We supply gas equipment to laboratories whose gas chromatographs need cleaner air than cylinders and compressors deliver.
We need an inline air purifier cartridge that sits in the supply line ahead of the instrument.

1. It removes water and hydrocarbons other than methane, and lets oxygen pass. There is no power at the point of use.
2. It treats 30,000 L of air carrying up to 50 ppm water by volume. Customers' specifications also ask for at least 400 mL of purifying fill.
3. At 500 mL/min from an 8 bar supply it loses no more than 2 kPa.
4. Working pressure is at least 60 bar, and calculated burst at least 240 bar.
5. Both ports take the customer's 1/8 in twin-ferrule connection: 3.175 mm tube, male 5/16-20 UN thread on our side, tube stop 12.7 mm under the nut's outer face. Ordinary open wrenches must do.
6. It fits existing wall clips for a 38.1 ± 0.3 mm round body. With its ports closed it is at most 650 mm long, and it weighs at most 1.5 kg.
7. It adds no hydrocarbons of its own, and lets no particle above 5 µm out of either port.
8. It travels by parcel in any position and may be mounted upright or flat. The gas must not find a way round the fill.
9. It keeps for 12 months closed. The customer can close it again when it is spent.
10. It is used indoors at 10 to 40 °C and wiped with isopropyl alcohol. The inlet marking and the date must stay readable.
11. We expect to sell 3,000 a year, at a works cost of no more than 90 euros.

The maker is a general metalworking firm with sheet metal, machining, presswork, welding and finishing. It buys in castings, mouldings, powder-metal parts, printed goods, fittings and process media.

The designer's answer:

**What the brief asks of the metal and the fill**

I rate the cartridge at 69 bar (1,000 psi), 15% above the 60 bar asked. Three load cases follow: pressure on the shell, full pressure across a blocked filter in either direction, and a wrench on the port. The water load is small: 30,000 L × 50 ppm = 1.5 L of vapour, or about 1.1 g. The 400 mL of fill therefore sets the size.

**Design decisions**

1. **Adsorb, with no heat.** A heated catalyst would burn the hydrocarbons, but it needs power and makes water. Molecular sieve and activated carbon need no supply and let oxygen pass.

2. **A welded shell, replaced whole.** A refillable body with a screwed cap is the alternative. A thread 0.8 mm deep in a 1.6 mm wall leaves 0.8 mm, which bursts at 485 × 2 × 0.8 / 37.3 = 21 MPa, under the 24 asked. It would need a heavier tube and a gasket beside the clean gas. Two girth welds avoid both.

3. **Stock tube, 38.1 by 1.6 mm, in 316L.** The clips fix the outside. Each end is bored to 35.3 mm to locate its cap, which leaves 1.4 mm of wall.
   - Hoop stress there is 6.9 × 36.7 / 2.8 = 90 MPa, against 170 MPa yield.
   - With the smallest outside diameter and largest register the wall is 1.24 mm, and burst is 485 × 2.49 / 36.6 = 33 MPa.
   - A 1.2 mm tube bored the same way falls to 0.84 mm and 22 MPa, so it fails.

4. **491 mm of bed.** The bore's area is 957 mm², so 400 mL needs at least 418 mm. I take 130, 160 and 201 mm, about 465 mL after the outlet cap's hub takes its share. Using the full 650 mm would add about 0.14 kg and leave less room for the lines.

5. **Three beds, in the order of the gas.** Coarse 13X sieve (2 mm beads) takes the water first, because wet carbon holds less hydrocarbon. Carbon follows, then fine 13X (0.7 mm beads) for traces. The first bed weighs 131 g. At about 20% by weight it holds 26 g of water, over twenty times the load.

6. **A squeezed pad for each bed.** One spring at the end would be simpler, but the column is 14 bores long and wall friction would swallow its push. Each bed gets a binder-free glass wool pad, squeezed from 20 to 10 mm. It can follow at most 10 mm of settling, which is 5% of the longest bed. Cut 37 mm wide for a 34.9 mm bore, it also closes the wall against fines.

7. **Separators held without grooves.** A perforated disc keeps each pad flat. Two are held by stainless bore circlips, 36.5 mm free, that grip the plain bore; a groove would thin the pressure wall. The third bears on the inlet cap. The pads push with about 20 N, and the rings should hold about 48 N in the largest bore. Both are estimates to be tested.

8. **Wide frits.** A sintered disc of 2 µm grade, 22 by 4 mm, closes each end. Its free face is 19 mm across. A 6 mm face would have a tenth of the area and ten times the loss.
   - With 69 bar across it, the frit bends at 1.24 × 6.9 × 9.95² / 4² = 53 MPa on its lip. I expect a strength near 90 MPa.
   - The lip carries 6.9 × π/4 × 21.9² = 2.6 kN. Over π × 21.9 × 0.8 = 55 mm² that is 47 MPa in shear, against 98. Bending governs: loaded at its inner edge, 1 mm from the root, a plain strip sees 6 × 38 × 1 / 0.8² = 356 MPa, over the 170 yield. The lip must be thickened, or its stiffness as a ring worked out.

9. **Port and cap in one piece.** A bought fitting welded to a plain cap adds a joint and a crevice in the gas path. I turn the stub on the 316L cap. For the 90 euro aim the same cap serves both ends, since a second design would need its own set-ups. At its weakest, the neck is 6.3 mm outside and 3.35 mm inside, and 3 N·m on the nut gives 66 MPa of shear. Flats for a 3/4 in wrench take that torque off the wall clips.

10. **A plug as long as the ferrules.** The nut that closes the port for shipping then serves the customer's line. The solid brass plug is 6.0 mm long to its shoulder, like a nested ferrule pair, so the nut sits in the same place: 12.7 mm from its outer face to the tube stop. The plug's 34° nose seals on a narrow ring in the 40° seat, with no rubber. Brass also runs on the stainless thread without galling.

**How each piece is made at 3,000 a year**

- **Body tube:** sawn, faced and bored. It needs square ends, and a 15° funnel behind each register so that pads and rings do not catch.
- **End caps (6,000):** turned from bar in two chuckings, then the flats milled. Frit pocket and spigot are cut in one chucking, seat and thread in the other.
- **Nuts (12,000) and plugs (6,000):** turned from brass hexagon and round bar.
- **Separators (9,000):** pierced and blanked in one stroke, with webs of at least 2 mm in 0.8 mm sheet.
- **Label:** polyester film cut on a steel-rule die, one rectangle.
- **Bought:** frits, circlips, pads, sieve, carbon, and two pairs of brass ferrules for the customer's lines.

**Closing it up with the fill inside**

1. Wash and dry the wetted metal. Press a frit into each cap and roll the lip over it.
2. Weld the outlet cap on under argon.
3. Vibrate in the fine sieve to a depth gauge, then push in pad, separator and ring. Repeat with the carbon.
4. Add the coarse sieve, pad and separator. Seat the inlet cap, weld it while purging through the port, and mark the inlet.
5. Buff the welds flush with the ports covered. Proof-test, leak-test, bake under nitrogen, and purge with dry air.
6. Close both ports with plug and nut.
7. Polish the outside, apply the label, and pack with the bagged ferrules and two spare nuts.

**Check against the brief**

1. Removal without power: no power, met. Removal to be tested; carbon holds the lightest hydrocarbons least. At roughly 1 L of compressed gas per gram, its 73 g would clear ethane from only some 600 L of air at 8 bar supply, far short of 30,000 L. No longer bed that fits can make that up, so the buyer must say whether ethane counts, or the method must change.
2. Life and fill: 465 mL, met. Water capacity is ample on paper; 30,000 L is to be tested.
3. Pressure loss: to be tested. The frits take nearly all of it, 0.8 to 1.6 kPa for a permeability of 0.6 to 0.3 µm².
4. Pressure: tube met, 69 bar rated and 33 MPa (330 bar) burst at the thinnest register. Caps and welds still need a burst sum, and the lips a sound one in bending; then they and the frits are to be proof-tested.
5. Ports: thread, tube and stop met. The nut covers 5.6 mm of thread, 4.4 pitches including the chamfered ends. The cap's flats are only 2.7 mm high, so the hold of an ordinary wrench is to be tested.
6. Fit: met, at 38.1 ± 0.25 mm on the bare tube, 580 mm and about 1.3 kg. The clips must sit clear of the label, which adds 0.2 mm to the diameter.
7. Cleanliness: 2 µm frits at both ports, and no rubber or plastic in the gas path. Outgassing and particles are to be tested.
8. Parcel and position: to be tested. Even within one bed, friction weakens the pad's push, so much rests on good vibration. The rings hold by friction alone. Beyond the pad's 20 N they have 28 N left, which the 85 g fine bed takes up at 34 times its weight. A dropped parcel can exceed that, so the rings need a firmer stop, or the parcel enough cushioning.
9. Storage and closing again: closing again is met. The customer keeps the plugs, but the nuts stay on the lines behind their ferrules, and without others a spent unit would stand open until its replacement came. Two spare nuts in the bag with the ferrules close it at once. They double the nuts to 12,000 a year and add to the works cost. Twelve months is to be tested.
10. Indoor use: metal and polyester withstand alcohol and 10 to 40 °C. Uptake at 40 °C, print and adhesive are to be tested. The print, with inlet marking and date, isn't in the model yet.
11. Cost: not costed. Stock tube, one cap design for both ends, grooveless rings and brass closures serve it.

Trade-offs, still open:
- The identical ends can be connected backwards, which would carry trapped matter into the line. Only the marking prevents it; the buyer must be asked whether that is enough.
- Nothing shows when the fill is spent, so the date must be kept.
- Tube at the top of its bore tolerance is wider than the register, and the cap then has up to 0.33 mm of play before welding, so the weld fixture must centre it.

design.py (build123d, millimetres) builds the pieces and their assembly, and ends with product, the parts list, where each made piece names the folder of its shop programs. Its other words: bodies: what moves as one, the first standing still; joins: how the copies of a body hold; joints: a tree, each at 0 in the pose drawn; after: joints that move first; flexible: thin and springy; stops: copies that meet at the end of a range; order: each copy with the way it comes from, and how far; show: about six seconds of the product at work; stands: false if it is held, hung or bolted down; mounted: what a wall, door or bench holds; set: formed after fitting; comes_out: pulls right out; beside: lies by the product; in_place: wound, tied or threaded where it sits; yearly: how many are made in a year; spec: the ratings, loads, sizes and flows of such a product; tolerances: datums, sizes and fits that matter, by piece.

FILE: design.py
"""Inline air purifier cartridge: three sorbent beds in a welded tube, 69 bar, inlet at the top."""
from math import pi, radians, tan

from build123d import *


# Body: ASTM A269 tube, 1.5 in
BODY_D = 38.1
BODY_L = 541
WALL = 1.6  # bursts at about 400 bar
BORE = BODY_D - 2 * WALL
BODY_TOL, BORE_TOL = 0.25, 0.57  # as sold, with 10% on the wall
REGISTER_D, REGISTER_L = 35.3, 2  # each end is bored for its cap
FUNNEL_ANGLE = 15  # leads pads and rings from the register into the raw bore
EDGE = 0.1  # edge break

# End cap
CAP_H = 3  # from the buffed weld to the shoulder
RIM_R = 2.5
BOSS_D, BOSS_H, BOSS_R = 25.4, 3.4, 0.5
FLATS_AF, FLATS_H = 19.05, 2.7  # 3/4 in wrench
SPIGOT_D, SPIGOT_L, LEAD_IN = REGISTER_D - 0.1, 1.5, 0.2  # short, so that the weld takes it in and leaves no crevice
HUB_D, HUB_L = 27, 8  # carries the frit
CONE_D, CONE_ANGLE, PLENUM_H = 19, 140, 1  # spreads the gas over the frit
FRIT_D, FRIT_T, FRIT_GRIP = 22, 4, 0.1  # bears the full 69 bar either way; the porous rim crushes into the pocket
LIP_T, LIP_ROOT = 0.8, 1  # thin wall round the frit, and its free length up to the frit's face
LIP_L, LIP_W = 1.55, 1  # stands past the frit as turned, and covers its rim once rolled in

# Port, turned on the cap: 1/8 in twin-ferrule tube fitting, thread 5/16-20 UN-2A
INSERTION = 12.7
THREAD_D, PITCH, THREAD_L = 7.94, 1.27, 5.6
NECK_D, NECK_L, NECK_R = 6.3, 2.3, 0.4
PORT_D, LINE_SOCKET_D = 2.3, 3.35  # takes 1/8 in tube up to its limit of 3.3
SEAT_D, SEAT_ANGLE = 5, 40

# Standard 1/8 in ferrules for the user's line
FERRULE_D, FERRULE_BORE = 6, 3.27
NOSE_D, NOSE_ANGLE = 3.7, 34  # more slender than the seat, so that the nose seals on a narrow ring
FRONT_L, MOUTH_D = 4.3, 4.5
BACK_L, BACK_CONE_L = 2.1, 1
BAG_Y, BAG_PITCH = 30, 14  # they come loose in a bag with two spare nuts, and lie behind the cartridge

# Nut and shipping plug
NUT_AF, NUT_L, NUT_BEVEL = 11.11, 11.9, 30  # 7/16 in wrench
COLLAR_D, COLLAR_L, COLLAR_R = 10.6, 3, 0.4
CHAMBER_D, CHAMBER_L, TAPPED_L, NUT_HOLE = 6.7, 9.9, 7.9, 3.4
NUT_SINK_D = 8.3
HEAD_D, HEAD_L, WAIST_D, WAIST_R = 3.3, 1.9, 2.7, 0.75  # the head slips through the nut, which then serves the line

# Packing: each bed has its own squeezed pad, under a separator that a ring or the inlet cap holds down
TRACE_L, CARBON_L = 130, 160  # filled to a depth gauge
PAD_D, PAD_FREE, PAD_T = 37, 20, 10  # drawn squeezed, at about 20 N; seals the bore against fines and follows settling
SEPARATOR_D, SEPARATOR_T = 34, 0.8  # drops through the smallest bore
VENT_D, VENT_PITCH, VENT_ROWS = 4, 6, [1, 6, 12]  # holes in circles about the centre
RING_FREE, RING_T, RING_W, RING_TIP_W, RING_GAP = 36.5, 1.5, 3.3, 2, 6  # DIN 472 size 34
RING_D = BORE + 0.3  # drawn closed, a little into the bore that it grips
LUG_D, LUG_HOLE, LUG_ANGLE = 5.2, 2.5, 23  # for pliers
SIEVE_DENSITY, CARBON_DENSITY = 0.68, 0.48  # g/mL, packed

# Label
LABEL_L, LABEL_T = 200, 0.1
LABEL_WRAP = 358  # seam at the back

# Worked-out sizes
TUBE_L = BODY_L - 2 * CAP_H
FUNNEL_SLOPE = tan(radians(FUNNEL_ANGLE))
FUNNEL_L = (REGISTER_D - BORE) / 2 / FUNNEL_SLOPE
CAP_TOP = CAP_H + BOSS_H
POCKET_D = FRIT_D - FRIT_GRIP
LIP_D = POCKET_D + 2 * LIP_T
SEAT_SLOPE = tan(radians(SEAT_ANGLE / 2))
SEAT_L = (SEAT_D - LINE_SOCKET_D) / 2 / SEAT_SLOPE
THREAD_CHAMFER = (THREAD_D - NECK_D) / 2
NOSE_SLOPE = tan(radians(NOSE_ANGLE / 2))
NOSE_L = (FERRULE_D - NOSE_D) / 2 / NOSE_SLOPE
PLUG_L = FRONT_L - (MOUTH_D - NOSE_D) / 2 + BACK_L  # as long as a nested pair of ferrules
STEM_L = NUT_L - CHAMBER_L + HEAD_L
NUT_ROUND_D = 13  # just over the hexagon's corners
BEVEL_L = (NUT_ROUND_D - COLLAR_D) / 2 * tan(radians(NUT_BEVEL))
VENTS = [Vector(row * VENT_PITCH, 0).rotate(Axis.Z, 360 * n / count) for row, count in enumerate(VENT_ROWS) for n in range(count)]

# Places at each end, outward from the weld
FRIT_AT = -HUB_L - LIP_ROOT
FRIT_SEAT = FRIT_AT + FRIT_T
LIP_AT = FRIT_AT - LIP_T
CONE_TIP = FRIT_SEAT + PLENUM_H + CONE_D / 2 / tan(radians(CONE_ANGLE / 2))
STUB_AT = CAP_TOP + NECK_L + THREAD_L
PLUG_AT = STUB_AT - (SEAT_D - NOSE_D) / 2 / SEAT_SLOPE
NUT_AT = PLUG_AT + PLUG_L - CHAMBER_L
LINE_SOCKET_L = round(INSERTION - (NUT_AT + NUT_L - STUB_AT), 1)

# Heights
OUTLET_Z = PLUG_AT + PLUG_L + STEM_L
INLET_Z = OUTLET_Z + TUBE_L
HEIGHT = INLET_Z + OUTLET_Z
TRACE_Z = OUTLET_Z + SPIGOT_L
CARBON_Z = TRACE_Z + TRACE_L + PAD_T + SEPARATOR_T
MOISTURE_Z = CARBON_Z + CARBON_L + PAD_T + SEPARATOR_T
PACKING_TOP = INLET_Z + LIP_AT
MOISTURE_L = PACKING_TOP - SEPARATOR_T - PAD_T - MOISTURE_Z

UP = (Align.CENTER, Align.CENTER, Align.MIN)
DOWN = (Align.CENTER, Align.CENTER, Align.MAX)


def make_body_tube():
    with BuildPart() as tube:
        with BuildSketch():
            Circle(BODY_D / 2)
            Circle(BORE / 2, mode=Mode.SUBTRACT)
        extrude(amount=TUBE_L)
        # Register and funnel at each end
        with BuildSketch(Plane.XZ):
            Polygon((0, 0), (REGISTER_D / 2, 0), (REGISTER_D / 2, REGISTER_L), (BORE / 2, REGISTER_L + FUNNEL_L), align=None)
            mirror(about=Plane.ZX.offset(TUBE_L / 2))
        revolve(axis=Axis.Z, mode=Mode.SUBTRACT)
        for end in tube.faces().filter_by(Plane.XY):
            chamfer(end.inner_wires()[0].edges(), EDGE)
    return tube.part


def make_end_cap(rolled=True):
    """Origin in the plane of the weld, port toward +z."""
    with BuildPart() as cap:
        Cylinder(BODY_D / 2, CAP_H, align=UP)
        fillet(cap.edges().sort_by(Axis.Z)[-1], RIM_R)
        Cylinder(BOSS_D / 2, CAP_TOP, align=UP)
        fillet(cap.edges().sort_by(Axis.Z)[-1], BOSS_R)
        # Neck and thread
        Cylinder(NECK_D / 2, STUB_AT, align=UP)
        fillet(cap.edges().filter_by_position(Axis.Z, CAP_TOP - EDGE, CAP_TOP + EDGE).sort_by(SortBy.LENGTH)[0], NECK_R)
        with BuildSketch(Plane.XZ):
            with Locations((NECK_D / 2, STUB_AT)):
                Polygon((0, 0), (0, -THREAD_L), (THREAD_CHAMFER, THREAD_CHAMFER - THREAD_L), (THREAD_CHAMFER, -THREAD_CHAMFER), align=None)
        revolve(axis=Axis.Z)
        # Spigot and hub
        for diameter, length in ((SPIGOT_D, SPIGOT_L), (HUB_D, HUB_L)):
            Cylinder(diameter / 2, length, align=DOWN)
            chamfer(cap.edges().sort_by(Axis.Z)[0], LEAD_IN)
        # Lip: turned straight, then rolled in over the frit
        Cylinder(LIP_D / 2, (LIP_T if rolled else LIP_L) - FRIT_AT, align=DOWN)
        if rolled:
            fillet(cap.edges().sort_by(Axis.Z)[0], LIP_T)
        with Locations((0, 0, FRIT_AT)):
            Cylinder(POCKET_D / 2 - (LIP_W if rolled else 0), LIP_L, align=DOWN, mode=Mode.SUBTRACT)
            Cylinder(POCKET_D / 2, FRIT_T, align=UP, mode=Mode.SUBTRACT)
        chamfer(cap.edges().group_by(Axis.Z)[0].sort_by(SortBy.LENGTH)[0], LEAD_IN)
        # Plenum and cone
        with BuildSketch(Plane.XZ):
            Polygon((0, FRIT_SEAT), (CONE_D / 2, FRIT_SEAT), (CONE_D / 2, FRIT_SEAT + PLENUM_H), (0, CONE_TIP), align=None)
        revolve(axis=Axis.Z, mode=Mode.SUBTRACT)
        # Gas bore, socket with the tube stop, and seat
        with Locations((0, 0, STUB_AT)):
            CounterBoreHole(PORT_D / 2, LINE_SOCKET_D / 2, LINE_SOCKET_L)
            Cone(LINE_SOCKET_D / 2, SEAT_D / 2, SEAT_L, align=DOWN, mode=Mode.SUBTRACT)
        # Wrench flats
        with BuildSketch(Plane.XY.offset(CAP_TOP)):
            Rectangle(BODY_D, BODY_D)
            Rectangle(BODY_D, FLATS_AF, mode=Mode.SUBTRACT)
        extrude(amount=-FLATS_H, mode=Mode.SUBTRACT)
    return cap.part


def nose_cone(length):
    with BuildPart() as cone:
        Cone(NOSE_D / 2, FERRULE_D / 2, NOSE_L, align=UP)
        with Locations((0, 0, NOSE_L)):
            Cylinder(FERRULE_D / 2, length - NOSE_L, align=UP)
    return cone.part


def make_front_ferrule():
    """Origin at the nose."""
    with BuildPart() as ferrule:
        add(nose_cone(FRONT_L))
        with Locations((0, 0, FRONT_L)):
            CounterSinkHole(FERRULE_BORE / 2, MOUTH_D / 2, counter_sink_angle=90)
    return ferrule.part


def make_back_ferrule():
    """Origin at the nose."""
    with BuildPart() as ferrule:
        Cone(NOSE_D / 2, MOUTH_D / 2, BACK_CONE_L, align=UP)
        with Locations((0, 0, BACK_L)):
            Cylinder(FERRULE_D / 2, BACK_L - BACK_CONE_L, align=DOWN)
            Hole(FERRULE_BORE / 2)
    return ferrule.part


def make_nut():
    """Origin at the threaded mouth."""
    shoulder = NUT_L - COLLAR_L
    with BuildPart() as nut:
        with BuildSketch(Plane.XZ):
            Polygon((0, 0), (COLLAR_D / 2, 0), (NUT_ROUND_D / 2, BEVEL_L), (NUT_ROUND_D / 2, shoulder - BEVEL_L),
                    (COLLAR_D / 2, shoulder), (COLLAR_D / 2, NUT_L), (0, NUT_L), align=None)
        revolve(axis=Axis.Z)
        fillet(nut.edges().sort_by(Axis.Z)[-1], COLLAR_R)
        with BuildSketch():
            RegularPolygon(NUT_AF / 2, 6, major_radius=False)
        extrude(amount=NUT_L, mode=Mode.INTERSECT)
        # Tube hole, ferrule chamber, thread and its countersink
        Hole(NUT_HOLE / 2)
        Cylinder(CHAMBER_D / 2, CHAMBER_L, align=UP, mode=Mode.SUBTRACT)
        Cylinder(THREAD_D / 2, TAPPED_L, align=UP, mode=Mode.SUBTRACT)
        Cone(NUT_SINK_D / 2, 0, NUT_SINK_D / 2, align=UP, mode=Mode.SUBTRACT)
    return nut.part


def make_shipping_plug():
    """Origin at the nose. One solid cone, which the nut clamps into the seat."""
    with BuildPart() as plug:
        add(nose_cone(PLUG_L))
        Cylinder(HEAD_D / 2, PLUG_L + STEM_L, align=UP)
        with Locations((0, 0, PLUG_L + STEM_L - HEAD_L / 2)):
            Torus(WAIST_D / 2 + WAIST_R, WAIST_R, mode=Mode.SUBTRACT)
    return plug.part


def make_expanding_ring():
    with BuildPart() as ring:
        with BuildSketch():
            Circle(RING_D / 2)
            with Locations(((RING_W - RING_TIP_W) / 2, 0)):
                Circle((RING_D - RING_W - RING_TIP_W) / 2, mode=Mode.SUBTRACT)
            Rectangle(RING_D, RING_GAP, align=(Align.MIN, Align.CENTER), mode=Mode.SUBTRACT)
            with PolarLocations((BORE - LUG_D) / 2, 2, -LUG_ANGLE, 2 * LUG_ANGLE, endpoint=True):
                Circle(LUG_D / 2)
                Circle(LUG_HOLE / 2, mode=Mode.SUBTRACT)
        extrude(amount=RING_T)
    return ring.part


def make_separator():
    with BuildPart() as separator:
        with BuildSketch():
            Circle(SEPARATOR_D / 2)
            with Locations(*VENTS):
                Circle(VENT_D / 2, mode=Mode.SUBTRACT)
        extrude(amount=SEPARATOR_T)
    return separator.part


def disc(diameter, thickness):
    with BuildPart() as plain:
        Cylinder(diameter / 2, thickness, align=UP)
    return plain.part


def make_frit():
    return disc(FRIT_D, FRIT_T)


def make_packing_pad():
    return disc(BORE, PAD_T)


def make_trace_bed():
    """Fills the room round the outlet cap's hub, and lies on its frit."""
    with BuildPart() as bed:
        Cylinder(BORE / 2, TRACE_L, align=UP)
        Cylinder(HUB_D / 2, HUB_L - SPIGOT_L, align=UP, mode=Mode.SUBTRACT)
        Cylinder(LIP_D / 2, -LIP_AT - SPIGOT_L, align=UP, mode=Mode.SUBTRACT)
        with Locations((0, 0, -FRIT_AT - SPIGOT_L)):
            Cylinder(POCKET_D / 2 - LIP_W, LIP_T, align=UP)
    return bed.part


def bed_over_ring(length):
    with BuildPart() as bed:
        Cylinder(BORE / 2, length, align=UP)
        add(make_expanding_ring(), mode=Mode.SUBTRACT)
    return bed.part


def make_carbon_bed():
    return bed_over_ring(CARBON_L)


def make_moisture_bed():
    return bed_over_ring(MOISTURE_L)


def make_label():
    with BuildPart() as label:
        with BuildSketch(Plane.YZ.rotated((0, 0, (360 - LABEL_WRAP) / 2))):
            with Locations((BODY_D / 2, 0)):
                Rectangle(LABEL_T, LABEL_L, align=(Align.MIN, Align.CENTER))
        revolve(axis=Axis.Z, revolution_arc=LABEL_WRAP)
    return label.part


if __name__ == "__main__":
    ends = [Location((0, 0, OUTLET_Z), (180, 0, 0)), Location((0, 0, INLET_Z))]
    boundaries = [CARBON_Z, MOISTURE_Z, PACKING_TOP]
    bag = [BAG_Y + n * BAG_PITCH for n in range(6)]
    nuts = [*[end * Location((0, 0, NUT_AT), (0, 0, 30)) for end in ends], *[Location((0, y, 0)) for y in bag[4:]]]  # the last two are spare
    assembly = Compound(children=[
        Location((0, 0, OUTLET_Z)) * make_body_tube(),  # Body tube-1
        *[end * make_end_cap() for end in ends],  # End cap
        *[end * Location((0, 0, FRIT_AT)) * make_frit() for end in ends],  # Frit
        *[place * make_nut() for place in nuts],  # Nut
        *[end * Location((0, 0, PLUG_AT)) * make_shipping_plug() for end in ends],  # Shipping plug
        *[Location((0, 0, z - SEPARATOR_T - PAD_T)) * make_packing_pad() for z in boundaries],  # Packing pad
        *[Location((0, 0, z - SEPARATOR_T)) * make_separator() for z in boundaries],  # Separator
        *[Location((0, 0, z)) * make_expanding_ring() for z in boundaries[:2]],  # Expanding ring
        Location((0, 0, TRACE_Z)) * make_trace_bed(),  # Trace bed-1
        Location((0, 0, CARBON_Z)) * make_carbon_bed(),  # Carbon bed-1
        Location((0, 0, MOISTURE_Z)) * make_moisture_bed(),  # Moisture bed-1
        Location((0, 0, HEIGHT / 2)) * make_label(),  # Label-1
        *[Location((0, y, FRONT_L), (180, 0, 0)) * make_front_ferrule() for y in bag[:2]],  # Front ferrule
        *[Location((0, y, BACK_L), (180, 0, 0)) * make_back_ferrule() for y in bag[2:4]],  # Back ferrule
    ])

PORTS = [("outlet", 1, -1), ("inlet", 2, 1)]  # name, copy number, outward along z
BAGGED = [*[f"{side} ferrule-{n}" for side in ("Front", "Back") for n in (1, 2)], "Nut-3", "Nut-4"]
RATED_BAR, SERVICE_C = 69, [5, 50]
NUT_OFF = 8 * 360
PLUG_OUT = NUT_OFF / 360 * PITCH
OPEN = {"inlet nut": NUT_OFF, "inlet plug": PLUG_OUT, "outlet nut": NUT_OFF, "outlet plug": PLUG_OUT}
SHUT = dict.fromkeys(OPEN, 0)


def bed_grams(length, density):
    return round(pi / 4 * BORE**2 * length / 1000 * density)


def put(copy, way=1, travel=20):
    return {"put": [copy], "from": [0, 0, way], "travel": travel}


def thread(male, start, end):
    return [{"male": male, "d": THREAD_D, "pitch": PITCH, "from": [0, 0, start], "to": [0, 0, end]}]


def limits(diameter, z, size):
    return {"at": [diameter / 2, 0, z], "size": size}


product = {
    "name": "Inline air purifier cartridge",
    "yearly": 3000,
    "pieces": {
        "Body tube": {"folder": "body_tube", "material": "stainless steel 316L", "finish": "polished stainless steel"},
        "End cap": {"folder": "end_cap", "material": "stainless steel 316L", "finish": "polished stainless steel", "set": True,
                    "threads": thread(True, STUB_AT, STUB_AT - THREAD_L)},
        "Nut": {"folder": "nut", "material": "brass C360", "finish": "brass", "threads": thread(False, 0, TAPPED_L)},
        "Shipping plug": {"folder": "shipping_plug", "material": "brass C360", "finish": "brass"},
        "Separator": {"folder": "separator", "material": "stainless steel 316L", "finish": "stainless steel"},
        "Label": {"folder": "label", "material": "PET", "finish": "#29abe2 plastic", "flexible": True},
        "Front ferrule": {"bought": "front ferrule for 1/8 in tube fitting, brass", "material": "brass C360", "finish": "brass"},
        "Back ferrule": {"bought": "back ferrule for 1/8 in tube fitting, brass", "material": "brass C360", "finish": "brass"},
        "Expanding ring": {"bought": f"bore circlip DIN 472 34 x {RING_T}, stainless, {RING_FREE} free",
                           "material": "stainless spring steel", "finish": "stainless steel", "grams": 3, "flexible": True},
        "Frit": {"bought": f"porous sintered 316L filter disc {FRIT_D} x {FRIT_T}, both within 0.05, 2 micron",
                 "material": "sintered stainless steel", "finish": "stainless steel", "grams": 8},
        "Packing pad": {"bought": f"porous glass wool pad {PAD_D} x {PAD_FREE} without binder, squeezed to {BORE:g} x {PAD_T}",
                        "material": "glass fibre felt", "finish": "white felt", "grams": 2},
        "Trace bed": {"bought": "filter media, molecular sieve 13X, 0.7 mm beads", "material": "zeolite",
                      "finish": "#e6dcc3", "grams": bed_grams(TRACE_L, SIEVE_DENSITY)},
        "Carbon bed": {"bought": "filter media, activated carbon granules, 12 x 30 mesh", "material": "activated carbon",
                       "finish": "#202020", "grams": bed_grams(CARBON_L, CARBON_DENSITY)},
        "Moisture bed": {"bought": "filter media, molecular sieve 13X, 2 mm beads", "material": "zeolite",
                         "finish": "#cdb891", "grams": bed_grams(MOISTURE_L, SIEVE_DENSITY)},
    },
    "bodies": {
        "cartridge": ["Body tube-1"],
        **{f"{port} nut": [f"Nut-{n}"] for port, n, _ in PORTS},
        **{f"{port} plug": [f"Shipping plug-{n}"] for port, n, _ in PORTS},
    },
    "joins": [
        *[join for n in (1, 2) for join in (
            [f"End cap-{n}", "Body tube-1", "weld"],  # TIG girth weld, purged with argon through the port, buffed flush
            [f"Frit-{n}", f"End cap-{n}", "press"],
            [f"End cap-{n}", f"Frit-{n}", "stake"],  # the lip is rolled in all round
            [f"Expanding ring-{n}", "Body tube-1", "press"])],  # a spring grip without a groove, about 50 N in the largest bore
        ["Label-1", "Body tube-1", "glue"],
    ],
    "joints": [joint for port, n, way in PORTS for joint in (
        {"name": f"{port} nut", "type": "screw", "on": "cartridge", "moves": f"{port} nut",
         "at": [0, 0, HEIGHT / 2 + way * (TUBE_L / 2 + STUB_AT)], "axis": [0, 0, way],
         "pitch": PITCH, "range": [0, NUT_OFF], "comes_out": True},
        {"name": f"{port} plug", "type": "slide", "on": "cartridge", "moves": f"{port} plug",
         "at": [0, 0, HEIGHT / 2 + way * (TUBE_L / 2 + PLUG_AT)], "axis": [0, 0, way],
         "range": [0, PLUG_OUT], "after": {f"{port} nut": NUT_OFF}, "comes_out": True})],
    "stops": [stop for port, n, _ in PORTS for stop in (
        {"joint": f"{port} nut", "at": 0, "between": [f"Nut-{n}", f"Shipping plug-{n}"]},
        {"joint": f"{port} plug", "at": 0, "between": [f"Shipping plug-{n}", f"End cap-{n}"]})],
    "order": [
        *[{"group": f"{port} end", "steps": [{"put": [f"End cap-{n}"]}, put(f"Frit-{n}", -way)]} for port, n, way in PORTS],
        {"put": ["Body tube-1"]},
        put("@outlet end", -1),
        # Each bed is poured and vibrated down. Pad, separator and ring go in square on a piloted ram with a depth stop
        *[put(copy, travel=TUBE_L) for copy in (
            "Trace bed-1", "Packing pad-1", "Separator-1", "Expanding ring-1",
            "Carbon bed-1", "Packing pad-2", "Separator-2", "Expanding ring-2",
            "Moisture bed-1", "Packing pad-3", "Separator-3")],
        put("@inlet end"),
        *[put(f"{piece}-{n}", way) for _, n, way in PORTS for piece in ("Shipping plug", "Nut")],
        {"put": ["Label-1"], "in_place": "wound"},  # wrapped on after the nitrogen bake and the polish
        *[put(copy) for copy in BAGGED],
    ],
    "show": [
        {"move": {"inlet nut": NUT_OFF}, "seconds": 1.5},
        {"move": {"inlet plug": PLUG_OUT}, "seconds": 1},
        {"move": {"outlet nut": NUT_OFF, "outlet plug": PLUG_OUT}, "seconds": 1.5},
        {"move": SHUT, "seconds": 2},
    ],
    "stands": False,
    "mounted": ["Body tube-1"],  # in the user's wall clips
    "beside": BAGGED,
    "tolerances": {
        "End cap": {"general": "ISO 2768-mK", "datums": [[(BODY_D - WALL) / 2, 0, 0], [SPIGOT_D / 2, 0, -SPIGOT_L / 2]], "features": [
            limits(POCKET_D, FRIT_AT + FRIT_T / 2, "H7"), limits(SPIGOT_D, -SPIGOT_L / 2, "h9"),
            limits(LINE_SOCKET_D, STUB_AT - LINE_SOCKET_L + 1, "H11"), limits(HUB_D, -HUB_L / 2, "js12"),
            limits(LIP_D, FRIT_AT + LIP_ROOT / 2, "js11"), limits(POCKET_D - 2 * LIP_W, FRIT_AT - LIP_T / 2, [-0.3, 0.3])]},
        "Body tube": {"features": [
            limits(REGISTER_D, REGISTER_L / 2, "H9"), limits(REGISTER_D, TUBE_L - REGISTER_L / 2, "H9"),
            limits(BORE, TUBE_L / 2, [-BORE_TOL, BORE_TOL]), limits(BODY_D, TUBE_L / 2, [-BODY_TOL, BODY_TOL])]},
        "Nut": {"general": "ISO 2768-mK", "features": [limits(NUT_HOLE, NUT_L - 1, "H11")]},
        "Shipping plug": {"general": "ISO 2768-mK", "features": [limits(HEAD_D, PLUG_L + 1, "h10")]},
        "Separator": {"features": [limits(SEPARATOR_D, SEPARATOR_T / 2, "js12")]},
    },
    "spec": {
        "size": [BODY_D, BODY_D, 580], "grams": 1300, "bar": RATED_BAR, "range_c": SERVICE_C, "celsius": SERVICE_C,
        "meets": ["dry air"],
        "wetted": ["Body tube-1", "Moisture bed-1", "Carbon bed-1", "Trace bed-1",
                   *[f"{piece}-{n}" for n in (1, 2, 3) for piece in ("Packing pad", "Separator")],
                   *[f"{piece}-{n}" for n in (1, 2) for piece in ("End cap", "Frit", "Expanding ring", "Shipping plug")]],
        "mates": [[f"End cap-{n}", "5/16-20"] for n in (1, 2)],
        "loads": [{"in": "Body tube-1", "bar": RATED_BAR}],
        "flows": [{"of": "air", "bar": RATED_BAR, "bore": PORT_D, "open": OPEN, "shut": SHUT,
                   "in": [0, 0, INLET_Z + STUB_AT - 1], "out": [0, 0, OUTLET_Z - STUB_AT + 1]}],
    },
}
